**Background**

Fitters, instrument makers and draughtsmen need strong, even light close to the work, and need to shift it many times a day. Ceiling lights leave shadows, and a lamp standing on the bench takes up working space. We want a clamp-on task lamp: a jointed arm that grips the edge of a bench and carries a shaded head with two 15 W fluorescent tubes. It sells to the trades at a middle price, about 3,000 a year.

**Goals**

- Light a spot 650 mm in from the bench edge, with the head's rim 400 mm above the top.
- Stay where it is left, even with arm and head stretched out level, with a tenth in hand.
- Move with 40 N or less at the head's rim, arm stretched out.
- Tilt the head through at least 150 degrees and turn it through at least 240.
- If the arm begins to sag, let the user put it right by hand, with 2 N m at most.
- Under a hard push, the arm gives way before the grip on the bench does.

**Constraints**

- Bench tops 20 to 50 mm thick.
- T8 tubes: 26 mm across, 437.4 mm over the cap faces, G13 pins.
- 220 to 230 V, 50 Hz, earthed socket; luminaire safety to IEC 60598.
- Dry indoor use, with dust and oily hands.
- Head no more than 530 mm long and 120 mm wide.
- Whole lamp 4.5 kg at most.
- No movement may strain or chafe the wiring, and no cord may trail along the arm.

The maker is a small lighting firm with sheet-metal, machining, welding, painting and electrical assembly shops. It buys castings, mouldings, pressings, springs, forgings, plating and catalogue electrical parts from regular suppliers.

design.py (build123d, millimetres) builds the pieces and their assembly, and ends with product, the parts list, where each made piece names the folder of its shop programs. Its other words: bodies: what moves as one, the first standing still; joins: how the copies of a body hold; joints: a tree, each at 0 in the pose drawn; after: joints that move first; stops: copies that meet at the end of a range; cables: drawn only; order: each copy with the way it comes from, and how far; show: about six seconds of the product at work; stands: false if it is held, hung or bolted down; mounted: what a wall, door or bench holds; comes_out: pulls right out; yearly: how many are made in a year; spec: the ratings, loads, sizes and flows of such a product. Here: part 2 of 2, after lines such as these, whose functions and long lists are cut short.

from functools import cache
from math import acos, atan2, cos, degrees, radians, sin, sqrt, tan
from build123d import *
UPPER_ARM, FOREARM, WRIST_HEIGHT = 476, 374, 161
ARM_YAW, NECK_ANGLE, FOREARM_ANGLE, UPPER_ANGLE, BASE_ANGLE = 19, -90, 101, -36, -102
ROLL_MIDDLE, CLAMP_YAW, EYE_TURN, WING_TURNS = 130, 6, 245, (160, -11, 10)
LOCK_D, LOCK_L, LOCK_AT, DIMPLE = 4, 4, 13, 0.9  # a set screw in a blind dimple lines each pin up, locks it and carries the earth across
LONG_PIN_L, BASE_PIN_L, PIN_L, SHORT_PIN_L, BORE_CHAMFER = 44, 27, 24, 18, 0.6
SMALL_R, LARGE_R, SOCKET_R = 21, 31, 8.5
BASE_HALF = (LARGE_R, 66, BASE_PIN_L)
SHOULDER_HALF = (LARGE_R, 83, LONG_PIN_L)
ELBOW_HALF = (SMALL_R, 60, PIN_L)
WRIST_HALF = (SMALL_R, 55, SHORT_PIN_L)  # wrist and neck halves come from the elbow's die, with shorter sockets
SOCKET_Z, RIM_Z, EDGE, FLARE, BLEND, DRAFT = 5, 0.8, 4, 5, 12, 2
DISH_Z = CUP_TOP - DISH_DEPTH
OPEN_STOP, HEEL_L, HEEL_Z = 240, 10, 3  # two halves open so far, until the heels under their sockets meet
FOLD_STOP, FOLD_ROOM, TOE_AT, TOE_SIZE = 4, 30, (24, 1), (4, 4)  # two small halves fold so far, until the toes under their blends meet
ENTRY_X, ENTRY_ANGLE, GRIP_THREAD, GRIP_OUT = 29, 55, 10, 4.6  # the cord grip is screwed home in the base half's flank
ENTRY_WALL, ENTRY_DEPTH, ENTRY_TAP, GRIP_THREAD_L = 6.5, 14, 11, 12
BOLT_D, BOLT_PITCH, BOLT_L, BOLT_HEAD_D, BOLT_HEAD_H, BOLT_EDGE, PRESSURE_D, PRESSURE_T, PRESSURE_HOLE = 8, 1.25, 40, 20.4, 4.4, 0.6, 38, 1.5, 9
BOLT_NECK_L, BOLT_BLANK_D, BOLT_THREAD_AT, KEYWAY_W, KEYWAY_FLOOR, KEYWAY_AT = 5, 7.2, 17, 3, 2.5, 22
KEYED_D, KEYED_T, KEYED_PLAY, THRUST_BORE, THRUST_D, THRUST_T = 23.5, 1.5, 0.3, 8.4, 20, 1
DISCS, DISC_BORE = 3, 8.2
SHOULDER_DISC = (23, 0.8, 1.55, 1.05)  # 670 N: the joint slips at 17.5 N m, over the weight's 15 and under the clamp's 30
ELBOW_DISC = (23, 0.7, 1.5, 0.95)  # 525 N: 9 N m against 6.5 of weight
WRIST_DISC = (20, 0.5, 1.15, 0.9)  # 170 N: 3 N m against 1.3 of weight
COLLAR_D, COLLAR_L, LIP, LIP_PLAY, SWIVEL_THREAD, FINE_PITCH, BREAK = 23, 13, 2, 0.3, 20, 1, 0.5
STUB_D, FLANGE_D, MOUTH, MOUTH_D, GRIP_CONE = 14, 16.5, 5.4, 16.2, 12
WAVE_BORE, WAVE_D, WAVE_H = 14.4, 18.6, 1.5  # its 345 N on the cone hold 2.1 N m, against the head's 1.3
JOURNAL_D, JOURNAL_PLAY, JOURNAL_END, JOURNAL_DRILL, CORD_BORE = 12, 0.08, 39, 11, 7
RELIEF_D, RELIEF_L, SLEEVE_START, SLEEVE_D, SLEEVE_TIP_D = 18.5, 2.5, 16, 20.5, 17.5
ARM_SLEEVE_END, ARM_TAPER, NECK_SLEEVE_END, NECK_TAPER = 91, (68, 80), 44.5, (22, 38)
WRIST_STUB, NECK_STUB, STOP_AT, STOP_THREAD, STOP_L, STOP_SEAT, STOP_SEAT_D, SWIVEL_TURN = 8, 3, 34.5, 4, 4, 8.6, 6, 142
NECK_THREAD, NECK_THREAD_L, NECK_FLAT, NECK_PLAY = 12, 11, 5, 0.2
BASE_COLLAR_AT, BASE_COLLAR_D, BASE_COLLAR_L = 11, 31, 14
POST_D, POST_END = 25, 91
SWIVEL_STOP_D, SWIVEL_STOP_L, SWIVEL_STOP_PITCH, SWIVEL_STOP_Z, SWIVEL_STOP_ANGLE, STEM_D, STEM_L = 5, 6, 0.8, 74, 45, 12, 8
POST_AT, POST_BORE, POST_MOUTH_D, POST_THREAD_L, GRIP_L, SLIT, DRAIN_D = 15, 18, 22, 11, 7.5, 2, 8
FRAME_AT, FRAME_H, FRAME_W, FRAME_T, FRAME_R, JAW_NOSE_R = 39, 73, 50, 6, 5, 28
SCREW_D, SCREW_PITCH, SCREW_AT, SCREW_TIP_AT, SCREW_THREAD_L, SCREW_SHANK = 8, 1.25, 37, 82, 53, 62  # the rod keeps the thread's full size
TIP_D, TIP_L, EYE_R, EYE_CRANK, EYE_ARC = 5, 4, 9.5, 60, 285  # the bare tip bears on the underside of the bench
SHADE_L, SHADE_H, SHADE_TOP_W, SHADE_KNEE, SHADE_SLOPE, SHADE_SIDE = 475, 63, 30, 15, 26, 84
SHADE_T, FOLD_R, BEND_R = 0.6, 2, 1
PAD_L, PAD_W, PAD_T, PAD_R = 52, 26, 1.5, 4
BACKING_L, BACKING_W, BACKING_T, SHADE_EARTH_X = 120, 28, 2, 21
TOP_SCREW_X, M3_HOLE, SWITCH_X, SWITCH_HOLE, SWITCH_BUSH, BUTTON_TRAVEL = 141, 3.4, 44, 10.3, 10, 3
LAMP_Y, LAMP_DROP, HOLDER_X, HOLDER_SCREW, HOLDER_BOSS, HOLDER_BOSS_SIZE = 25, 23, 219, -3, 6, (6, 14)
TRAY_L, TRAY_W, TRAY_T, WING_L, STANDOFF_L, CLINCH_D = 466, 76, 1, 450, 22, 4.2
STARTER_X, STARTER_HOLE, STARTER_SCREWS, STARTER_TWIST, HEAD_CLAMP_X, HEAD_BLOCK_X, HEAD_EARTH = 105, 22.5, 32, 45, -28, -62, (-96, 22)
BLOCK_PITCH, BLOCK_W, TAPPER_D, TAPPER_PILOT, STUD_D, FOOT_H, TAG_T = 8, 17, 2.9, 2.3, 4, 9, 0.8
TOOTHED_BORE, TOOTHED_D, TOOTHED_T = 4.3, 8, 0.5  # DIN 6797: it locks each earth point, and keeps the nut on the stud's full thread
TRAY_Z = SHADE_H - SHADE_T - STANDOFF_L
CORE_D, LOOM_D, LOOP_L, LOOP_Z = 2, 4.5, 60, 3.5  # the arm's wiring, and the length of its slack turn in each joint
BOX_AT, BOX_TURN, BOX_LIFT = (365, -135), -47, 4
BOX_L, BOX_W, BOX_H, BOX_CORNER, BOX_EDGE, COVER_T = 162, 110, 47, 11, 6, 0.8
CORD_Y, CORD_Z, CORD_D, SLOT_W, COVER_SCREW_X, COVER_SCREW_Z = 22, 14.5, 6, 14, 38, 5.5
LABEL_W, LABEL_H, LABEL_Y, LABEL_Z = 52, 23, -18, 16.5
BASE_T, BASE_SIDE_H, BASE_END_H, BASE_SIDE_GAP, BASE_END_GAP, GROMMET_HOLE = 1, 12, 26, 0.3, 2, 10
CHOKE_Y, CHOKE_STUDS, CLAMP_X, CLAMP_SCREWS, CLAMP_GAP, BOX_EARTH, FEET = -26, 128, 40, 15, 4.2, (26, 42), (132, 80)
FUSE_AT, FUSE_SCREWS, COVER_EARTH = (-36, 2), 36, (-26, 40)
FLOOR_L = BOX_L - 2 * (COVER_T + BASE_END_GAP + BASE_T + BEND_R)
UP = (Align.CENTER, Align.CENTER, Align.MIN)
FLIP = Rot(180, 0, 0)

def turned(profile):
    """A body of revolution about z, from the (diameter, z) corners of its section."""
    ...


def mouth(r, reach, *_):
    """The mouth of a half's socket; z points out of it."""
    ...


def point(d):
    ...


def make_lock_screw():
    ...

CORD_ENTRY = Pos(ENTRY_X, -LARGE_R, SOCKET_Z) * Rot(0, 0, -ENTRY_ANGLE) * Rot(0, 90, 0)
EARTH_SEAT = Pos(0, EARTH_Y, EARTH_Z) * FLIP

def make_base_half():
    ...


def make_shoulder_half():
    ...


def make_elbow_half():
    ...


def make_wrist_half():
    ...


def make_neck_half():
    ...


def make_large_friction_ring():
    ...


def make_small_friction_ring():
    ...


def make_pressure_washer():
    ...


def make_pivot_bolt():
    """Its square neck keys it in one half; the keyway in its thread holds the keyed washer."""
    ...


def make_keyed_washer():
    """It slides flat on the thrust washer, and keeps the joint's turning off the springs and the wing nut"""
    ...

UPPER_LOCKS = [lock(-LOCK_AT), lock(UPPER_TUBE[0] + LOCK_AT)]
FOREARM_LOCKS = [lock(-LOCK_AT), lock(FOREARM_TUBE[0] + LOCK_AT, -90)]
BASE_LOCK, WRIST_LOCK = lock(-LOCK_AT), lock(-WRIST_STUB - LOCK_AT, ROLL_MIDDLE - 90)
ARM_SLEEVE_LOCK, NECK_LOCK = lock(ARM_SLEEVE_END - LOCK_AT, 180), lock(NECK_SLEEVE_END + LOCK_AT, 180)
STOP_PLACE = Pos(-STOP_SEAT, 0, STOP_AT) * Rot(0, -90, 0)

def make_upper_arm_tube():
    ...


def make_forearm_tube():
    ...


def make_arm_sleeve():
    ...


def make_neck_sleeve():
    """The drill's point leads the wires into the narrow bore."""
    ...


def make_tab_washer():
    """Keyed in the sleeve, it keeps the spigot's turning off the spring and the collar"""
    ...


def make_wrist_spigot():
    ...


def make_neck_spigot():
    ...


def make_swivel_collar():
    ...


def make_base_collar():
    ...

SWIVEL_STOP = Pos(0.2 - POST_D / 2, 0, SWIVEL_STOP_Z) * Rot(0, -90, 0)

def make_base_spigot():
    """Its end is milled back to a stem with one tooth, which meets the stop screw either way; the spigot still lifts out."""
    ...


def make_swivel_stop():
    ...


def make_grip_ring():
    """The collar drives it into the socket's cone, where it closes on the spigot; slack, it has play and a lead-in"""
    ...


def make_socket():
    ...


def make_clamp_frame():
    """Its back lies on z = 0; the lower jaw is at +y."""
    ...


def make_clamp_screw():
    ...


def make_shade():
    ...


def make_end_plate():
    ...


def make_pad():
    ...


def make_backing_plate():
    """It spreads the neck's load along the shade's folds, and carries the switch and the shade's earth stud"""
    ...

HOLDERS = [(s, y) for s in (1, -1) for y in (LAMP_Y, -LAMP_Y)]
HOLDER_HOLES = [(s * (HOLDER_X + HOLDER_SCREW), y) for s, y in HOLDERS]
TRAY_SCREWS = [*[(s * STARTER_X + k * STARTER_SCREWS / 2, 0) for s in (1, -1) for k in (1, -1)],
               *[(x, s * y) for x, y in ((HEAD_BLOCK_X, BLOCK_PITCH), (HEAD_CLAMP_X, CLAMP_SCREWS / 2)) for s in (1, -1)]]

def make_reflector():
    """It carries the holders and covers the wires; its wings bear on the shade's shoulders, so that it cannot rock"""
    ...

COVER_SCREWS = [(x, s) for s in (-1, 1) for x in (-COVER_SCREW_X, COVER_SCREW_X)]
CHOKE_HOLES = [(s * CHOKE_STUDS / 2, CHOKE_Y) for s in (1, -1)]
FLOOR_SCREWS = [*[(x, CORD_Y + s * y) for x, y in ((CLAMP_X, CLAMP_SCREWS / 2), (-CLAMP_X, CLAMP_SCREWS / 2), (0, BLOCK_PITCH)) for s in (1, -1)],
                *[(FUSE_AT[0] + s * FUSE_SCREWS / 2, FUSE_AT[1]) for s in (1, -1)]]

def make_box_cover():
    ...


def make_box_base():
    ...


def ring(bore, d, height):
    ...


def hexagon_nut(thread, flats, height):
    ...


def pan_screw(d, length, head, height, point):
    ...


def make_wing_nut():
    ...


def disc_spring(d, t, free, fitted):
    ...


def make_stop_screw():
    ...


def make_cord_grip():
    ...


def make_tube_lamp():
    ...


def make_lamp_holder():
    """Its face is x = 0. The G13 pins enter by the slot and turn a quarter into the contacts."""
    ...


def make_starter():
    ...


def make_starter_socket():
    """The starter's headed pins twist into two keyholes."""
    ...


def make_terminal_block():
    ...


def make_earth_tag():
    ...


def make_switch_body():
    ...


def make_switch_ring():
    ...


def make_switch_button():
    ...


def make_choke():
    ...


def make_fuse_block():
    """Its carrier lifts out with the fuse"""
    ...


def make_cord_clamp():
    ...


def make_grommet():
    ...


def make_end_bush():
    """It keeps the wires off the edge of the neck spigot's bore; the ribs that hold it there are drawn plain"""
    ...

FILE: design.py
def make_rating_plate():
    with BuildPart() as part:
        with BuildSketch():
            RectangleRounded(LABEL_W, LABEL_H, 2)
        extrude(amount=0.2)
    return part.part

def make_plug():
    """CEE 7/7: pins of 4.8 x 19, 19 apart"""
    with BuildPart() as part:
        add(turned([(0, 0), (10, 0), (13, 16), (30, 26), (36, 34), (36, 52), (0, 52)]))
        with Locations((0, 0, 52)), GridLocations(0, 19, 1, 2):
            Cylinder(2.4, 19, align=UP)
    return part.part


# ---- Places

def at(place, x=0, y=0, z=0):
    return list((place * Pos(x, y, z)).position)


def way(place, x=0, y=0, z=1):
    return list((place * Pos(x, y, z)).position - place.position)


def step(angle, *shift):
    return Rot(0, 0, angle) * Pos(*shift) * Rot(0, 0, -angle)


SMALL_OFFSET, LARGE_OFFSET = SMALL_R - SOCKET_R, LARGE_R - SOCKET_R
wrist = Rot(0, 0, ARM_YAW) * Rot(90, 0, 0) * Pos(-SMALL_OFFSET, WRIST_HEIGHT, SOCKET_Z)
elbow = wrist * step(FOREARM_ANGLE, FOREARM, -2 * SMALL_OFFSET, 0)
shoulder = elbow * step(UPPER_ANGLE, UPPER_ARM, SMALL_OFFSET - LARGE_OFFSET, -2 * SOCKET_Z)
neck_half, wrist_half = wrist * Rot(0, 0, NECK_ANGLE) * FLIP, wrist * Rot(0, 0, FOREARM_ANGLE)
elbow_front, elbow_back = elbow * Rot(0, 0, FOREARM_ANGLE + 180), elbow * Rot(0, 0, UPPER_ANGLE) * FLIP
shoulder_half, base_half = shoulder * Rot(0, 0, UPPER_ANGLE + 180), shoulder * Rot(0, 0, BASE_ANGLE) * FLIP
roll = wrist_half * mouth(*WRIST_HALF) * Pos(0, 0, WRIST_STUB) * Rot(0, 0, 90)
neck = Pos(0, 0, SHADE_H + PAD_T + NECK_STUB)
neck_sleeve = neck * Rot(0, 0, ARM_YAW)
base = base_half * mouth(*BASE_HALF)
clamp = base * Rot(0, 0, -CLAMP_YAW)
frame = clamp * Location(Plane((POST_D / 2, 0, FRAME_AT + FRAME_H / 2), x_dir=(0, 1, 0), z_dir=(1, 0, 0)))
clamp_screw = clamp * Pos(POST_D / 2 + SCREW_AT, 0, SCREW_TIP_AT) * Rot(0, 0, EYE_TURN)
cord_grip = base_half * CORD_ENTRY * Pos(0, 0, GRIP_OUT)
upper_tube, forearm_tube = shoulder_half * mouth(*SHOULDER_HALF), elbow_front * mouth(*ELBOW_HALF)
wrist_spigot = roll * Rot(0, 0, -ROLL_MIDDLE)
locks = [base * BASE_LOCK, *[upper_tube * place for place in UPPER_LOCKS], *[forearm_tube * place for place in FOREARM_LOCKS], wrist_spigot * WRIST_LOCK, neck_sleeve * NECK_LOCK]
arm_earth = base_half * EARTH_SEAT * Rot(0, 0, 20)
shade = Pos(0, 0, SHADE_H) * FLIP
tray = Pos(0, 0, TRAY_Z + TRAY_T)
switch = Pos(SWITCH_X, 0, SHADE_H - SHADE_T - BACKING_T)
holders = [Pos(s * HOLDER_X, y, TRAY_Z) * Rot(0, 0, 90 - 90 * s) * FLIP for s, y in HOLDERS]
box = Pos(*BOX_AT, BOX_LIFT) * Rot(0, 0, BOX_TURN)
floor = box * Pos(0, 0, BASE_T)
plug = Pos(492, -400, 18) * Rot(0, 0, -90) * Rot(0, 90, 0)
thrust_seats = [shoulder * Pos(0, 0, DISH_Z + PRESSURE_T), elbow * Pos(0, 0, DISH_Z), wrist * FLIP * Pos(0, 0, DISH_Z)]
bolt_seats = [half * Pos(0, 0, DISH_Z) for half in (base_half, elbow_back, wrist_half)]
washer_seats = [seat * Rot(0, 0, turn) * Pos(0, 0, THRUST_T) for seat, turn in zip(thrust_seats, (BASE_ANGLE, UPPER_ANGLE, -FOREARM_ANGLE))]
disc_heights = [disc[-1] for disc in (SHOULDER_DISC, ELBOW_DISC, WRIST_DISC)]
disc_seats = [[seat * Pos(0, 0, KEYED_T + (k + k % 2) * h) * Rot(180 * k, 0, 0) for k in range(DISCS)] for seat, h in zip(washer_seats, disc_heights)]
nut_seats = [seat * Rot(0, 0, turn) * Pos(0, 0, KEYED_T + DISCS * h) for seat, turn, h in zip(washer_seats, WING_TURNS, disc_heights)]
backing = shade * Pos(0, 0, SHADE_T)
earths = [tray * Pos(*HEAD_EARTH), backing * Pos(SHADE_EARTH_X, 0, BACKING_T) * Rot(0, 0, 90), floor * Pos(*BOX_EARTH) * Rot(0, 0, 180),
          box * Pos(*COVER_EARTH, BOX_H - COVER_T - 1) * FLIP]
choke_studs = [floor * Pos(*p) for p in CHOKE_HOLES]
tapping_screws = [*[tray * Pos(*p) for p in HOLDER_HOLES], *[tray * Pos(*p, -TRAY_T) * FLIP for p in TRAY_SCREWS], *[box * Pos(*p) * FLIP for p in FLOOR_SCREWS]]
cover_screws = [box * Pos(x, s * BOX_W / 2, COVER_SCREW_Z) * Rot(-90 * s, 0, 0) for x, s in COVER_SCREWS]

if __name__ == "__main__":
    elbow_half, small_ring, swivel_collar, end_plate = make_elbow_half(), make_small_friction_ring(), make_swivel_collar(), make_end_plate()
    bolt, wing_nut, lock_screw, holder, lamp = make_pivot_bolt(), make_wing_nut(), make_lock_screw(), make_lamp_holder(), make_tube_lamp()
    keyed_washer, stud, cord_clamp = make_keyed_washer(), Cylinder(STUD_D / 2, 10, align=UP), make_cord_clamp()
    tapping_screw = pan_screw(TAPPER_D, 9.5, 5.5, 2.4, 2.3)
    assembly = Compound(children=[
        frame * make_clamp_frame(),  # Clamp frame-1
        clamp * make_socket(),  # Socket-1
        clamp * SWIVEL_STOP * make_swivel_stop(),  # Swivel stop-1
        clamp_screw * make_clamp_screw(),  # Clamp screw-1
        clamp * make_grip_ring(),  # Grip ring-1
        clamp * Pos(0, 0, BASE_COLLAR_AT) * make_base_collar(),  # Base collar-1
        base * make_base_spigot(),  # Base spigot-1
        base_half * make_base_half(),  # Base half-1
        cord_grip * make_cord_grip(),  # Cord grip-1
        shoulder * make_large_friction_ring(),  # Large friction ring-1
        shoulder_half * make_shoulder_half(),  # Shoulder half-1
        shoulder * Pos(0, 0, DISH_Z) * make_pressure_washer(),  # Pressure washer-1
        upper_tube * make_upper_arm_tube(),  # Upper arm tube-1
        *[place * elbow_half for place in (elbow_back, elbow_front)],  # Elbow half
        *[place * small_ring for place in (elbow, wrist)],  # Small friction ring
        forearm_tube * make_forearm_tube(),  # Forearm tube-1
        roll * make_arm_sleeve(),  # Arm sleeve-1
        wrist_spigot * make_wrist_spigot(),  # Wrist spigot-1
        wrist_half * make_wrist_half(),  # Wrist half-1
        neck_half * make_neck_half(),  # Neck half-1
        neck_sleeve * make_neck_sleeve(),  # Neck sleeve-1
        neck * make_neck_spigot(),  # Neck spigot-1
        neck * Pos(0, 0, -NECK_STUB - NECK_THREAD_L) * make_end_bush(),  # End bush-1
        *[place * swivel_collar for place in (roll, neck_sleeve)],  # Swivel collar
        *[place * Pos(0, 0, LIP) * ring(WAVE_BORE, WAVE_D, WAVE_H) for place in (roll, neck_sleeve)],  # Wave washer
        *[place * Pos(0, 0, LIP + WAVE_H) * make_tab_washer() for place in (roll, neck_sleeve)],  # Tab washer
        *[place * STOP_PLACE * make_stop_screw() for place in (roll, neck_sleeve)],  # Stop screw
        *[place * lock_screw for place in locks],  # Lock screw

        *[place * bolt for place in bolt_seats],  # Pivot bolt
        *[place * ring(THRUST_BORE, THRUST_D, THRUST_T) for place in thrust_seats],  # Thrust washer
        *[place * disc_spring(*SHOULDER_DISC) for place in disc_seats[0]],  # Disc spring
        *[place * disc_spring(*ELBOW_DISC) for place in disc_seats[1]],  # Elbow disc spring
        *[place * disc_spring(*WRIST_DISC) for place in disc_seats[2]],  # Wrist disc spring
        *[place * keyed_washer for place in washer_seats],  # Keyed washer
        *[place * wing_nut for place in nut_seats],  # Wing nut
        shade * make_shade(),  # Shade-1
        *[shade * Rot(0, 0, turn) * Pos(-SHADE_L / 2, 0, 0) * Location(Plane.YZ) * end_plate for turn in (0, 180)],  # End plate
        Pos(0, 0, SHADE_H) * make_pad(),  # Pad-1
        backing * make_backing_plate(),  # Backing plate-1
        backing * Pos(0, 0, BACKING_T) * hexagon_nut(NECK_THREAD, 18, 6),  # Neck nut-1
        switch * make_switch_body(),  # Switch body-1
        switch * Pos(0, 0, BACKING_T + SHADE_T) * make_switch_ring(),  # Switch ring-1
        switch * make_switch_button(),  # Switch button-1
        Pos(0, 0, TRAY_Z) * make_reflector(),  # Reflector-1
        *[Pos(s * TOP_SCREW_X, 0, TRAY_Z) * ring(3, CLINCH_D, STANDOFF_L) for s in (1, -1)],  # Standoff
        *[Pos(s * TOP_SCREW_X, 0, SHADE_H) * pan_screw(3, 8, 5.6, 2.4, 0.4) for s in (1, -1)],  # Top screw
        *[place * holder for place in holders],  # Lamp holder
        *[Pos(0, y, TRAY_Z - LAMP_DROP) * lamp for y in (LAMP_Y, -LAMP_Y)],  # Fluorescent tube
        *[tray * Pos(s * STARTER_X, 0, 0) * make_starter_socket() for s in (1, -1)],  # Starter socket
        *[tray * Pos(s * STARTER_X, 0, 0) * make_starter() for s in (1, -1)],  # Starter
        *[place * make_terminal_block() for place in (tray * Pos(HEAD_BLOCK_X, 0, 0), floor * Pos(0, CORD_Y, 0))],  # Terminal block
        *[place * cord_clamp for place in (tray * Pos(HEAD_CLAMP_X, 0, 0), floor * Pos(CLAMP_X, CORD_Y, 0), floor * Pos(-CLAMP_X, CORD_Y, 0))],  # Cord clamp
        *[place * tapping_screw for place in tapping_screws],  # Tapping screw
        *[place * Pos(0, 0, -t) * stud for place, t in zip(earths[:3] + choke_studs, (TRAY_T, BACKING_T, BASE_T, BASE_T, BASE_T))],  # Stud
        earths[3] * turned([(0, -1), (8, -1), (8, 0), (STUD_D, 0), (STUD_D, 9), (0, 9)]),  # Weld stud-1
        *[place * make_earth_tag() for place in (*earths, arm_earth)],  # Earth tag
        *[place * Pos(0, 0, TAG_T) * ring(TOOTHED_BORE, TOOTHED_D, TOOTHED_T) for place in (*earths, arm_earth)],  # Toothed washer
        arm_earth * Pos(0, 0, TAG_T + TOOTHED_T) * pan_screw(STUD_D, 6, 8, 3.1, 0.5),  # Earth screw-1
        *[place * Pos(0, 0, z) * hexagon_nut(STUD_D, 7, 5) for places, z in ((earths, TAG_T + TOOTHED_T), (choke_studs, 1)) for place in places],  # Nut
        box * make_box_base(),  # Box base-1
        floor * Pos(0, CHOKE_Y, 0) * make_choke(),  # Choke-1

        floor * Pos(*FUSE_AT) * make_fuse_block(),  # Fuse block-1
        *[place * Pos(0, 0, -COVER_T - BASE_SIDE_GAP - BASE_T) * FLIP * turned([(3, -0.9), (CLINCH_D, -0.9), (CLINCH_D, 0), (6.3, 0), (6.3, 1.5), (3, 1.5)]) for place in cover_screws],  # Clinch nut
        *[box * Pos(s * (FLOOR_L / 2 + BEND_R), CORD_Y, CORD_Z) * Rot(0, 90 * s, 0) * make_grommet() for s in (1, -1)],  # Grommet
        *[box * place * turned([(0, 0), (12, 0), (10, -BOX_LIFT), (0, -BOX_LIFT)]) for place in GridLocations(*FEET, 2, 2)],  # Foot
        box * make_box_cover(),  # Box cover-1
        *[place * pan_screw(3, 6, 5.6, 2.4, 0.4) for place in cover_screws],  # Cover screw
        box * Pos(BOX_L / 2, LABEL_Y, LABEL_Z) * Location(Plane.YZ) * make_rating_plate(),  # Rating plate-1
        plug * make_plug(),  # Plug-1
    ])

# ---- The product

ENAMEL = "#93adb7 paint"


def made(name, material, finish, **more):
    return {name: {"folder": name.lower().replace(" ", "_"), "material": material, "finish": finish, **more}}


def bought(name, finish, material, grams, **more):
    return {"bought": name, "finish": finish, "material": material, "grams": grams, **more}


def thread(male, d, pitch, start, end):
    return [{"male": male, "d": d, "pitch": pitch, "from": start, "to": end}]


def copies(name, *numbers):
    return [f"{name}-{n}" for n in numbers]


def hinge(name, on, moves, place, held, sign=1, **more):
    return {"name": name, "type": "hinge", "on": on, "moves": moves, "at": at(place), "axis": way(place, z=sign), "holds_by": held, **more}


def put(names, place=Location(), sign=1, travel=40, **more):
    return {"put": [names] if isinstance(names, str) else names, "from": way(place, z=sign), "travel": travel, **more}


def group(name, first, *steps):
    return {"group": name, "steps": [{"put": [first]}, *steps]}


def opening(front, back, closed):
    return [end - (back - front) % 360 for end in (closed, OPEN_STOP)]


def cable(d, finish, *points):
    return {"d": d, "finish": finish, "through": [[body, at(place, *p), way(place, *v)] for body, place, p, v in points]}


def wire(finish, body, place, *points):
    """A single core through (x, y, z) points, heading from each one's neighbour to the next."""
    ways = [Vector(b) - Vector(a) for a, b in zip([points[0], *points], [*points[1:], points[-1]])]
    return cable(CORE_D, finish + " PVC", *[(body, place, p, v.normalized()) for p, v in zip(points, ways)])


def through_joint(first, second, r, opened, *bodies):
    """The wires come in by one half's passage, take a slack turn round the bolt and leave by the other's.
    As the joint opens, the turn widens from 7 to 13 in radius, so that nothing is pulled or pushed along the tubes."""
    y, start, sweep = SOCKET_R - r, -110, 500 - opened % 360
    loop = [(bodies[k > 3], first * Rot(0, 0, start - sweep * k / 7), (LOOP_L / radians(sweep), 0, LOOP_Z * (1 - 2 * k / 7)), (0, -1, -0.1)) for k in range(8)]
    return [(bodies[0], first, (r + 12, y, SOCKET_Z + 1), (-1, 0, 0)), (bodies[0], first, (0.6 * r, y + 1, SOCKET_Z + 1), (-1, 0.1, -0.1)), *loop,
            (bodies[1], second, (0.6 * r, y + 1, SOCKET_Z + 1), (1, -0.1, 0.1)), (bodies[1], second, (r + 12, y, SOCKET_Z + 1), (1, 0, 0))]


shoulder_range = opening(UPPER_ANGLE + 180, BASE_ANGLE, 20)  # on a bench the arm comes to rest on the top before it meets the clamp
elbow_range = opening(FOREARM_ANGLE + 180, UPPER_ANGLE, FOLD_STOP)
wrist_range = opening(FOREARM_ANGLE, NECK_ANGLE, 16)
swivel_range = [CLAMP_YAW - 180 + SWIVEL_STOP_ANGLE, CLAMP_YAW + 180 - SWIVEL_STOP_ANGLE]
roll_range, turn_range = [[middle - SWIVEL_TURN, middle + SWIVEL_TURN] for middle in (ROLL_MIDDLE, ARM_YAW)]
raised, across = {"shoulder": 50, "elbow": 70}, {"turn": ARM_YAW + 90}
world = Location()
SWITCH = "push switch 250 V 2 A, latching, M10"
X, BACK = (1, 0, 0), (-1, 0, 0)
IN, OUT = (0, 0, -1), (0, 0, 1)
WIRE_Z, CLAMP_Z = 4, CLAMP_GAP / 2
POLES = [(n - 1.5) * BLOCK_PITCH for n in range(4)]


def box_cord(s):
    """The cord at one end of the box, from the terminal block outward."""
    return [("clamp", floor, (s * x, CORD_Y, z), (s, 0, 0)) for x, z in (
        (BLOCK_W / 2, WIRE_Z), (CLAMP_X + 4, CLAMP_Z), (FLOOR_L / 2 - 1, CORD_Z - BASE_T), (BOX_L / 2 + 6, CORD_Z - BASE_T))]


def terminal(s, y, side):
    """One of the two terminals of the lamp holder at the end s, on the reflector."""
    return s * (HOLDER_X + HOLDER_BOSS - HOLDER_BOSS_SIZE[0] / 2), y + side * 4, 2.5


def head_wire(finish, *points):
    return wire(finish, "head", tray, *points)


# Cords and arm wiring have live, neutral and earth, which part at the terminal blocks; each is drawn as one line up to there
mains_cord = cable(CORD_D, "#b9b7ae PVC", *box_cord(1), ("clamp", world, (475, -225, 3), (0.3, -1, 0)), ("clamp", world, (486, -300, 3), (0.1, -1, 0)), ("clamp", plug, (0, 0, 0), OUT))  # cut 1.8 m long and drawn short
lamp_cord = cable(
    CORD_D, "#c4c2bd PVC", *box_cord(-1),
    *[("clamp", world, p, v) for p, v in [
        ((300, -18, 21), (0.4, 0.75, 0.5)), ((368, 35, 75), (0.85, 0.4, 0.35)), ((481, 70, 107), (1, 0.2, 0)), ((553, 85, 67), (0.6, 0.05, -0.8)),
        ((590, 75, 12), (-0.1, -0.6, -0.6)), ((551, 44, 3), (-0.8, -0.6, 0)), ((475, 14, 3), (-1, 0, 0)), ((396, 102, 3), (0, 1, 0)), ((490, 190, 3), (1, 0, 0)),
        ((590, 150, 4), (0.3, -0.9, 0)), ((559, 133, 17), (-0.85, 0, 0.5)), ((425, 130, 104), (-0.8, -0.05, 0.6)), ((375, 125, 149), (-0.55, -0.1, 0.8))]],
    ("base", cord_grip, (0, 0, 11), IN), ("base", cord_grip, (0, 0, -GRIP_THREAD_L), IN))
# The sheath ends behind the cord grip. The three cores go on loose in a braided sleeve, with a service loop that lets the reflector down
arm_wiring = cable(
    LOOM_D, "black fabric", ("base", cord_grip, (0, 0, -GRIP_THREAD_L), IN),
    *through_joint(base_half, shoulder_half, LARGE_R, BASE_ANGLE - UPPER_ANGLE - 180, "base", "upper arm")[1:],
    ("upper arm", upper_tube, (0, 0, -LONG_PIN_L + 10), OUT), ("upper arm", elbow_back * mouth(*ELBOW_HALF), (0, 0, -PIN_L + 10), IN),
    *through_joint(elbow_back, elbow_front, SMALL_R, UPPER_ANGLE - FOREARM_ANGLE - 180, "upper arm", "forearm"),
    ("forearm", forearm_tube, (0, 0, -PIN_L + 10), OUT), ("hand", roll, (0, 0, JOURNAL_END), IN), ("hand", roll, (0, 0, -WRIST_STUB - SHORT_PIN_L), IN),
    *through_joint(wrist_half, neck_half, SMALL_R, NECK_ANGLE - FOREARM_ANGLE, "hand", "neck")[1:-1],
    ("neck", neck, (0, 0, NECK_SLEEVE_END + SHORT_PIN_L), IN), ("head", neck, (0, 0, -NECK_STUB - NECK_THREAD_L), IN),
    *[("head", tray, (x, y, LOOM_D / 2 + 0.3), (*v, 0)) for x, y, v in [
        (7, 7, (1, 1)), (45, 22, (1, 0)), (70, 0, (0, -1)), (45, -22, (-1, 0)), (10, -18, (-1, 0.3)), (HEAD_CLAMP_X + 8, 0, (-1, 0))]],
    ("head", tray, (HEAD_CLAMP_X, 0, CLAMP_Z), BACK), ("head", tray, (HEAD_BLOCK_X + BLOCK_W / 2, 0, WIRE_Z), BACK))
block_side = HEAD_BLOCK_X - BLOCK_W / 2
wires = [  # live, fuse, choke, switch, both tubes in series, neutral; a starter bridges each tube through its filaments
    wire("brown", "clamp", floor, (-BLOCK_W / 2, CORD_Y + POLES[0], WIRE_Z), (-16, 12, 4), (FUSE_AT[0] + 11, FUSE_AT[1] + 6, 4)),
    wire("brown", "clamp", floor, (FUSE_AT[0] - 11, FUSE_AT[1] + 6, 4), (-45, 12, 20), (0, 2, 24), (48, 1, 10), (51, CHOKE_Y + 18, 8)),
    wire("brown", "clamp", floor, (56, CHOKE_Y + 18, 8), (50, 4, 14), (20, CORD_Y + POLES[1], 8), (BLOCK_W / 2, CORD_Y + POLES[1], WIRE_Z)),
    # box, cover, reflector, shade and arm have earth points of their own; pivot bolts, thrust washers, lock screws and cones, all bare of paint, bond the arm's pieces
    wire("green-yellow", "base", base_half, at(CORD_ENTRY, z=GRIP_OUT - GRIP_THREAD_L), (20, -14, 6), (19, 0, 4), (16, 10, 2), at(EARTH_SEAT * Rot(0, 0, 20), 13, 0, 2)),
    wire("green-yellow", "clamp", floor, (BLOCK_W / 2, CORD_Y + POLES[3], WIRE_Z), (11, 38, 3), (BOX_EARTH[0] - 13, BOX_EARTH[1], 2)),
    wire("green-yellow", "clamp", floor, (-BLOCK_W / 2, CORD_Y + POLES[3], WIRE_Z), (-40, 42, 8), (-30, 44, 24), (10, 42, 34), (COVER_EARTH[0] + 13, COVER_EARTH[1], 42)),
    head_wire("green-yellow", (block_side, POLES[2], WIRE_Z), (block_side - 6, 10, 3), (HEAD_EARTH[0] + 13, HEAD_EARTH[1], 2)),
    head_wire("green-yellow", (block_side + BLOCK_W, POLES[2], WIRE_Z), (-42, 20, 7), (-10, 28, 8), (-14, 0, 9), (-10, -28, 8), (SHADE_EARTH_X - 3, -25, 10), (SHADE_EARTH_X, -13, 17)),
    head_wire("brown", (block_side, POLES[0], WIRE_Z), (block_side - 10, -22, 4), (-60, -32, 4), (0, -32, 4), (14, -12, 8), (SWITCH_X - 12, -3, 9)),
    head_wire("brown", (SWITCH_X + 12, -3, 9), (72, 20, 8), (80, 0, 8), (80, -LAMP_Y - 4, 4), (200, -LAMP_Y - 6, 3), terminal(1, -LAMP_Y, -1)),
    *[head_wire("white", terminal(s, y, -y / LAMP_Y), (s * 205, y * 0.7, 3), (x + s * 30, y * 0.65, 3), (x + s * 8, y * 0.48, 4))
      for x, y in ((STARTER_X, -LAMP_Y), (-STARTER_X, LAMP_Y)) for s in (1, -1)],
    head_wire("white", terminal(-1, -LAMP_Y, -1), (-208, -30, 4), (-204, 0, 7), (-208, 30, 4), terminal(-1, LAMP_Y, 1)),
    head_wire("blue", terminal(1, LAMP_Y, 1), (200, LAMP_Y + 6, 3), (0, 33, 3), (block_side - 2, 26, 4), (block_side, POLES[3], WIRE_Z)),
]


def close_joint(place, first, n, spring):
    """Bolt, washers, disc springs and wing nut of the joint whose bolt lies in the half first."""
    stack = [f"Thrust washer-{n}", f"Keyed washer-{n}", *copies(spring, *range(1, DISCS + 1)), f"Wing nut-{n}"]
    return [put(f"Pivot bolt-{n}", first, travel=45), *[put(name, place) for name in stack]]


def swivel(name, spigot_copy, n, place, *more):
    return group(name, spigot_copy, *[put(f"{piece}-{n}", place, -1) for piece in ("Tab washer", "Wave washer", "Swivel collar")], *more)


def locked(n):
    return put(f"Lock screw-{n}", locks[n - 1], travel=10)


def disc_springs(d, t, free, fitted):
    return bought(f"disc spring washer DIN 2093 {d} x {DISC_BORE} x {t}, {free} high when free", "blackened steel", "spring steel", round(6.2e-3 * (d**2 - DISC_BORE**2) * t, 1))


order = [  # the cords are drawn in and wired as the pieces go together; shade, clamp and cover are painted after their welds
    group("backing", "Backing plate-1", put("Stud-2")),
    group("shade", "Shade-1", put("End plate-1", Location(Plane.YZ), -1), put("End plate-2", Location(Plane.YZ)), put("Pad-1"), put("@backing", sign=-1, travel=70)),
    swivel("neck spigot", "Neck spigot-1", 2, neck),
    group("reflector", "Reflector-1", put(["Standoff-1", "Standoff-2", "Stud-1"], sign=-1), put(copies("Lamp holder", 1, 2, 3, 4), sign=-1),
          put(copies("Tapping screw", 1, 2, 3, 4)), put(["Starter socket-1", "Starter socket-2", "Terminal block-1", "Cord clamp-1", "Earth tag-1"]),
          put(copies("Tapping screw", *range(5, 13)), sign=-1), put("Toothed washer-1"), put("Nut-1")),
    group("neck", "Neck half-1", put("Neck sleeve-1", neck, -1), locked(7)),
    swivel("hand", "Wrist spigot-1", 1, roll, put("Wrist half-1", roll, -1), locked(6)),
    group("forearm", "Forearm tube-1", put("Elbow half-2", roll), locked(4), put("Arm sleeve-1", roll, -1), locked(5), put("@hand", roll, -1, 50), put("Stop screw-1", roll * STOP_PLACE)),
    group("upper arm", "Upper arm tube-1", put("Elbow half-1", upper_tube), locked(3), put("Shoulder half-1", upper_tube, -1, 50), locked(2)),
    group("base", "Base half-1", put("Base spigot-1", base), locked(1), put("Cord grip-1", cord_grip), *[put(name, arm_earth) for name in ("Earth tag-5", "Toothed washer-5", "Earth screw-1")]),
    group("clamp", "Clamp frame-1", put("Socket-1", frame, -1), put("Swivel stop-1", clamp * SWIVEL_STOP), put("Clamp screw-1", clamp, travel=50), put("Grip ring-1", clamp, -1), put("Base collar-1", clamp, -1)),
    group("cover", "Box cover-1", *[put(name, sign=-1, travel=50) for name in ("Weld stud-1", "Earth tag-4", "Toothed washer-4", "Nut-4")]),

    group("box", "Box base-1", put(copies("Stud", 3, 4, 5), sign=-1),
          put(copies("Clinch nut", 1, 2), cover_screws[0], -1, 8), put(copies("Clinch nut", 3, 4), cover_screws[2], -1, 8),
          put("Grommet-1", box * Location(Plane.YZ)), put("Grommet-2", box * Location(Plane.YZ), -1),
          put(["Choke-1", "Fuse block-1", "Terminal block-2", "Earth tag-3", "Cord clamp-2", "Cord clamp-3"]), put("Toothed washer-3"), put(copies("Nut", 3, 5, 6)),
          put([*copies("Tapping screw", *range(13, 21)), *copies("Foot", 1, 2, 3, 4)], sign=-1), put("@cover", travel=50), put(copies("Cover screw", 1, 2), cover_screws[0]),
          put(copies("Cover screw", 3, 4), cover_screws[2]), put("Rating plate-1", box * Location(Plane.YZ))),
    {"put": ["@shade"]}, put("@neck spigot"), *[put(name, sign=-1, travel=70) for name in ("Neck nut-1", "End bush-1", "Earth tag-2", "Toothed washer-2", "Nut-2")],
    put(["Switch body-1", "Switch button-1"], sign=-1, travel=85), put("Switch ring-1"),
    put("@reflector", sign=-1, travel=70), put(copies("Top screw", 1, 2)),
    *[put(f"Starter-{n}", sign=-1, travel=50, turn={"at": [x, 0, 0], "axis": OUT, "angle": STARTER_TWIST}) for n, x in ((1, STARTER_X), (2, -STARTER_X))],
    *[put(f"Fluorescent tube-{n}", sign=-1, turn={"at": [0, y, TRAY_Z - LAMP_DROP], "axis": X, "angle": 90}) for n, y in ((1, LAMP_Y), (2, -LAMP_Y))],
    put("@neck"), put("Stop screw-2", neck_sleeve * STOP_PLACE),
    put("Small friction ring-2", wrist), put("@forearm", wrist), *close_joint(neck_half, wrist_half, 3, "Wrist disc spring"),
    put("Small friction ring-1", elbow, -1), put("@upper arm", elbow, -1), *close_joint(elbow, elbow_back, 2, "Elbow disc spring"),
    put("Large friction ring-1", shoulder, -1), put("@base", shoulder, -1), put("Pressure washer-1", shoulder), *close_joint(shoulder, base_half, 1, "Disc spring"),
    put("@clamp", clamp, travel=70), put("@box"), put("Plug-1"),
]

product = {
    "name": "Clamp-on fluorescent task lamp",
    "yearly": 3000,
    "pieces": {
        **made("Clamp frame", "structural steel S355", ENAMEL, threads=thread(False, SCREW_D, SCREW_PITCH, [0, FRAME_H / 2, SCREW_AT], [0, FRAME_H / 2 - FRAME_T, SCREW_AT])),  # S355MC, the grade for tight cold bends
        **made("Socket", "mild steel S235", ENAMEL, threads=thread(True, POST_D, FINE_PITCH, [0, 0, POST_AT], [0, 0, POST_AT + POST_THREAD_L])),
        **made("Clamp screw", "mild steel S235", "zinc steel", threads=thread(True, SCREW_D, SCREW_PITCH, [0, 0, TIP_L], [0, 0, SCREW_THREAD_L])),
        **made("Grip ring", "brass C360", "brass"),
        **made("Base collar", "brass C360", "brass", threads=thread(False, POST_D, FINE_PITCH, [0, 0, LIP], [0, 0, BASE_COLLAR_L])),
        **made("Base spigot", "free-cutting steel 11SMnPb30", "zinc steel"),
        **made("Base half", "aluminium A380", ENAMEL),
        **made("Shoulder half", "aluminium A380", ENAMEL),
        **made("Elbow half", "aluminium A380", ENAMEL),
        **made("Wrist half", "aluminium A380", ENAMEL),
        **made("Neck half", "aluminium A380", ENAMEL),
        **made("Large friction ring", "bakelite", "#2a211c plastic"),  # both rings are phenolic friction stock, on seats bare of paint
        **made("Small friction ring", "bakelite", "#2a211c plastic"),
        **made("Pressure washer", "steel DC01", "zinc steel"),
        **made("Pivot bolt", "cold-heading steel C10C", "zinc steel", threads=thread(True, BOLT_D, BOLT_PITCH, [0, 0, -BOLT_THREAD_AT], [0, 0, -BOLT_L])),
        **made("Keyed washer", "structural steel S355", "zinc steel"),
        **made("Upper arm tube", "structural steel S355", ENAMEL),
        **made("Forearm tube", "structural steel S355", ENAMEL),
        **made("Arm sleeve", "free-cutting steel 11SMnPb30", ENAMEL, threads=thread(True, SWIVEL_THREAD, FINE_PITCH, [0, 0, MOUTH], [0, 0, SLEEVE_START - RELIEF_L])),
        **made("Neck sleeve", "free-cutting steel 11SMnPb30", ENAMEL, threads=thread(True, SWIVEL_THREAD, FINE_PITCH, [0, 0, MOUTH], [0, 0, SLEEVE_START - RELIEF_L])),
        **made("Wrist spigot", "free-cutting steel 11SMnPb30", ENAMEL),
        **made("Neck spigot", "free-cutting steel 11SMnPb30", ENAMEL),
        **made("Swivel collar", "brass C360", "nickel", threads=thread(False, SWIVEL_THREAD, FINE_PITCH, [0, 0, LIP], [0, 0, COLLAR_L])),
        **made("Tab washer", "brass C260", "brass"),
        **made("Shade", "steel DC01", ENAMEL),
        **made("End plate", "steel DC01", ENAMEL),
        **made("Pad", "steel DC01", ENAMEL),
        **made("Backing plate", "mild steel S235", ENAMEL),
        **made("Reflector", "aluminium 5052-H32", "white paint"),
        **made("Box base", "steel DC01", ENAMEL),
        **made("Box cover", "steel DC01", ENAMEL),
        "Wing nut": {"bought": "DIN315 M8"},
        "Disc spring": disc_springs(*SHOULDER_DISC),
        "Elbow disc spring": disc_springs(*ELBOW_DISC),
        "Wrist disc spring": disc_springs(*WRIST_DISC),
        "Thrust washer": bought(f"bronze thrust washer {THRUST_BORE} x {THRUST_D} x {THRUST_T}", "bronze", "phosphor bronze", 2.3),

        "Wave washer": bought(f"nested wave spring washer {WAVE_BORE} x {WAVE_D}, 3 turns of 0.45, 2 high when free", "blackened steel", "spring steel", 1.2),
        "Stop screw": bought("slotted screw with small head DIN 920 M4x4", "blackened steel", "steel", 0.7, threads=thread(True, STOP_THREAD, 0.7, [0, 0, 0], [0, 0, -STOP_L])),
        "Lock screw": bought("cone point set screw ISO 4027 M4x4", ENAMEL, "steel", 0.2, threads=thread(True, LOCK_D, 0.7, [0, 0, 0], [0, 0, point(LOCK_D) - LOCK_L])),  # its end is touched in with enamel
        "Swivel stop": bought("flat point set screw ISO 4026 M5x6", "blackened steel", "steel", 0.6,
                              threads=thread(True, SWIVEL_STOP_D, SWIVEL_STOP_PITCH, [0, 0, 0], [0, 0, 0.5 - SWIVEL_STOP_L])),
        "Earth screw": {"bought": "ISO7045 M4x6"},
        "Cord grip": bought("cord grip M10x1 with side screw", "black plastic", "PA6", 2, threads=thread(True, GRIP_THREAD, FINE_PITCH, [0, 0, 0], [0, 0, -GRIP_THREAD_L])),
        "Neck nut": {"bought": "ISO4035 M12x1"},
        "End bush": bought("ribbed nylon cord bush for a 7 mm bore", "white plastic", "PA6", 0.2),
        "Switch body": bought(SWITCH, "white plastic", "PA6", 5, threads=thread(True, 10, 1, [0, 0, 0], [0, 0, SWITCH_BUSH])),
        "Switch ring": bought("switch ring nut M10x1", "white plastic", "PA6", 1, threads=thread(False, 10, 1, [0, 0, 0], [0, 0, 7.4])),
        "Switch button": bought(SWITCH, "white plastic", "PA6", 1),
        "Standoff": {"bought": f"STANDOFF M3x{STANDOFF_L}"},
        "Top screw": {"bought": "ISO7045 M3x8"},
        "Lamp holder": bought("lamp holder G13 250 V 2 A", "white plastic", "PC", 10),
        "Fluorescent tube": bought("fluorescent lamp T8 G13 15 W", "white glass", "glass", 65),
        "Starter socket": bought("starter socket 250 V 2 A", "white plastic", "PC", 8),
        "Starter": bought("glow starter 4-22 W, series, insulated can", "white plastic", "PC", 6),
        "Terminal block": bought("terminal block 4-way 250 V", "white plastic", "PA6", 9),
        "Earth tag": bought("earth ring terminal M4", "tin", "brass", 1),
        "Toothed washer": bought("toothed lock washer DIN 6797 J M4, teeth inside", "zinc steel", "spring steel", 0.1),  # drawn flat and without its teeth
        "Tapping screw": {"bought": "TAPPING 2.9x9.5"},
        "Cover screw": {"bought": "ISO7045 M3x6"},
        "Clinch nut": {"bought": "CLINCH M3"},
        "Stud": {"bought": "STUD M4x10"},
        "Weld stud": bought("flanged earth weld stud M4x10", "copper", "steel", 1, threads=thread(True, STUD_D, 0.7, [0, 0, 0], [0, 0, 9])),
        "Nut": {"bought": "ISO10511 M4"},
        "Fuse block": bought("fuse holder with fuse 5 x 20 T 1 A 250 V", "black plastic", "PA6", 6),
        "Choke": bought("magnetic ballast choke 230 V 50 Hz for 2 x 15 W, with thermal cut-out", "white paint", "steel", 520),
        "Cord clamp": bought("cord clamp for 4.5 to 6 mm cord", "white plastic", "PA6", 1.5),
        "Grommet": bought("rubber grommet 6 x 10", "black rubber", "rubber", 0.7),
        "Foot": {"bought": f"FOOT 12x{BOX_LIFT}"},
        "Rating plate": bought("self-adhesive rating label 52 x 23", "#dde1ea plastic", "PET", 0.3),
        "Plug": bought("earthed mains plug CEE 7/7 250 V", "light grey plastic", "PVC", 45),
    },
    "bodies": {  # rings and springs float, and wing nuts and collars are turned by hand to set the friction; each counts with one body
        "clamp": ["Clamp frame-1"],  # the box and the plug count with it, though only their cords tie them to it
        "screw": ["Clamp screw-1"],
        "base": ["Base spigot-1", "Base half-1", "Lock screw-1", "Cord grip-1", "Earth tag-5", "Toothed washer-5", "Earth screw-1", "Large friction ring-1",
                 "Pivot bolt-1", "Keyed washer-1", *copies("Disc spring", 1, 2, 3), "Wing nut-1"],
        "upper arm": ["Shoulder half-1", "Pressure washer-1", "Thrust washer-1", "Upper arm tube-1", "Elbow half-1", *copies("Lock screw", 2, 3), "Small friction ring-1",
                      "Pivot bolt-2", "Keyed washer-2", *copies("Elbow disc spring", 1, 2, 3), "Wing nut-2"],
        "forearm": ["Elbow half-2", "Thrust washer-2", "Forearm tube-1", "Arm sleeve-1", *copies("Lock screw", 4, 5), "Swivel collar-1", "Wave washer-1", "Tab washer-1", "Stop screw-1"],
        "hand": ["Wrist spigot-1", "Wrist half-1", "Lock screw-6", "Small friction ring-2", "Pivot bolt-3", "Keyed washer-3", *copies("Wrist disc spring", 1, 2, 3), "Wing nut-3"],
        "neck": ["Neck half-1", "Thrust washer-3", "Neck sleeve-1", "Lock screw-7", "Swivel collar-2", "Wave washer-2", "Tab washer-2", "Stop screw-2"],
        "head": ["Neck spigot-1", "End bush-1", "Shade-1", "Pad-1", "Backing plate-1", "Neck nut-1", "Switch body-1", "Switch ring-1", "Reflector-1", "Terminal block-1", "Cord clamp-1",
                 *[f"{name}-{n}" for count, names in (
                     (2, ("End plate", "Standoff", "Top screw", "Fluorescent tube", "Starter socket", "Starter", "Stud", "Earth tag", "Toothed washer", "Nut")),
                     (4, ("Lamp holder",)), (12, ("Tapping screw",))) for name in names for n in range(1, count + 1)]],
        "button": ["Switch button-1"],
    },
    "joins": [
        ["Socket-1", "Clamp frame-1", "weld"],  # a MIG bead down each side, which isn't drawn
        *[[copy, "Shade-1", "weld"] for copy in ("End plate-1", "End plate-2", "Pad-1", "Backing plate-1")],  # spot welds
        ["Weld stud-1", "Box cover-1", "weld"],
        *[[a, b, "glue"] for a, b in [  # retaining compound
            ("Base spigot-1", "Base half-1"), ("Upper arm tube-1", "Shoulder half-1"), ("Upper arm tube-1", "Elbow half-1"), ("Forearm tube-1", "Elbow half-2"),
            ("Forearm tube-1", "Arm sleeve-1"), ("Wrist spigot-1", "Wrist half-1"), ("Neck sleeve-1", "Neck half-1")]],
        ["End bush-1", "Neck spigot-1", "press"],
        # studs, standoffs and nuts clinch themselves into bare sheet
        *[[copy, "Reflector-1", "press"] for copy in ("Standoff-1", "Standoff-2", "Stud-1")],
        *[[copy, "Box base-1", "press"] for copy in (*copies("Stud", 3, 4, 5), *copies("Clinch nut", 1, 2, 3, 4))],
        ["Stud-2", "Backing plate-1", "press"],
        ["Stop screw-1", "Arm sleeve-1", "glue"], ["Stop screw-2", "Neck sleeve-1", "glue"], ["Swivel stop-1", "Socket-1", "glue"],  # thread locker
        *[[copy, "Box base-1", "snap"] for copy in copies("Grommet", 1, 2)],
        *[[copy, "Box base-1", "glue"] for copy in copies("Foot", 1, 2, 3, 4)],
        ["Rating plate-1", "Box cover-1", "glue"],
    ],
    "joints": [
        {"name": "clamp screw", "type": "screw", "on": "clamp", "moves": "screw", "at": at(clamp_screw), "axis": way(clamp_screw, z=-1), "pitch": SCREW_PITCH,
         "range": [-22 * 360, 18 * 360], "comes_out": True, "after": raised},  # the end of its thread stops it at a gap of 15
        hinge("swivel", "clamp", "base", base, ["Grip ring-1", "Base spigot-1"], -1, range=swivel_range, after=raised),  # it lifts out once the collar is slack
        hinge("shoulder", "base", "upper arm", shoulder, ["Large friction ring-1", "Shoulder half-1"], -1, range=shoulder_range, after={"elbow": 120}),
        hinge("elbow", "upper arm", "forearm", elbow, ["Small friction ring-1", "Elbow half-2"], -1, range=elbow_range, after={"shoulder": 70, **across, "wrist": -80}),
        hinge("roll", "forearm", "hand", roll, ["Arm sleeve-1", "Wrist spigot-1"], range=roll_range, after=raised),
        hinge("wrist", "hand", "neck", wrist, ["Small friction ring-2", "Neck half-1"], range=wrist_range, after={**raised, **across}),
        hinge("turn", "neck", "head", neck, ["Neck sleeve-1", "Neck spigot-1"], range=turn_range, after=raised),
        {"name": "button", "type": "slide", "on": "head", "moves": "button", "at": at(switch), "axis": [0, 0, -1], "range": [0, BUTTON_TRAVEL]},  # one push on, the next off
    ],
    "stops": [{"joint": joint, "at": end, "between": pair} for joint, ends, pair in [
        ("shoulder", shoulder_range[1:], ["Shoulder half-1", "Base half-1"]), ("shoulder", shoulder_range[:1], ["Upper arm tube-1", "Clamp frame-1"]),
        ("elbow", elbow_range, ["Elbow half-2", "Elbow half-1"]),
        ("wrist", wrist_range[1:], ["Neck half-1", "Wrist half-1"]), ("wrist", wrist_range[:1], ["Shade-1", "Arm sleeve-1"]), ("roll", roll_range, ["Wrist spigot-1", "Stop screw-1"]),
        ("turn", turn_range, ["Neck spigot-1", "Stop screw-2"]), ("swivel", swivel_range, ["Base spigot-1", "Swivel stop-1"])] for end in ends],
    "cables": [mains_cord, lamp_cord, arm_wiring, *wires],
    "order": order,
    "show": [
        {"move": {"shoulder": 30, "elbow": 55, "wrist": 50}, "seconds": 2},
        {"move": {"button": BUTTON_TRAVEL}, "seconds": 0.3},
        {"move": {"button": 0}, "light": True, "seconds": 0.5},
        {"move": {**across, "swivel": 25}, "seconds": 1.5},
        {"move": {"shoulder": 25, "elbow": 85, "roll": 180, "wrist": -70}, "seconds": 2.2},
    ],
    "stands": False,
    "mounted": ["Clamp frame-1"],
    "spec": {"volts": 230, "watts": 39, "ip": 20,
             "loads": [{"joint": joint, "newton_metres": slip} for joint, slip in (("shoulder", 17.5), ("elbow", 9), ("wrist", 3), ("roll", 2.1), ("turn", 2.1))]},
}
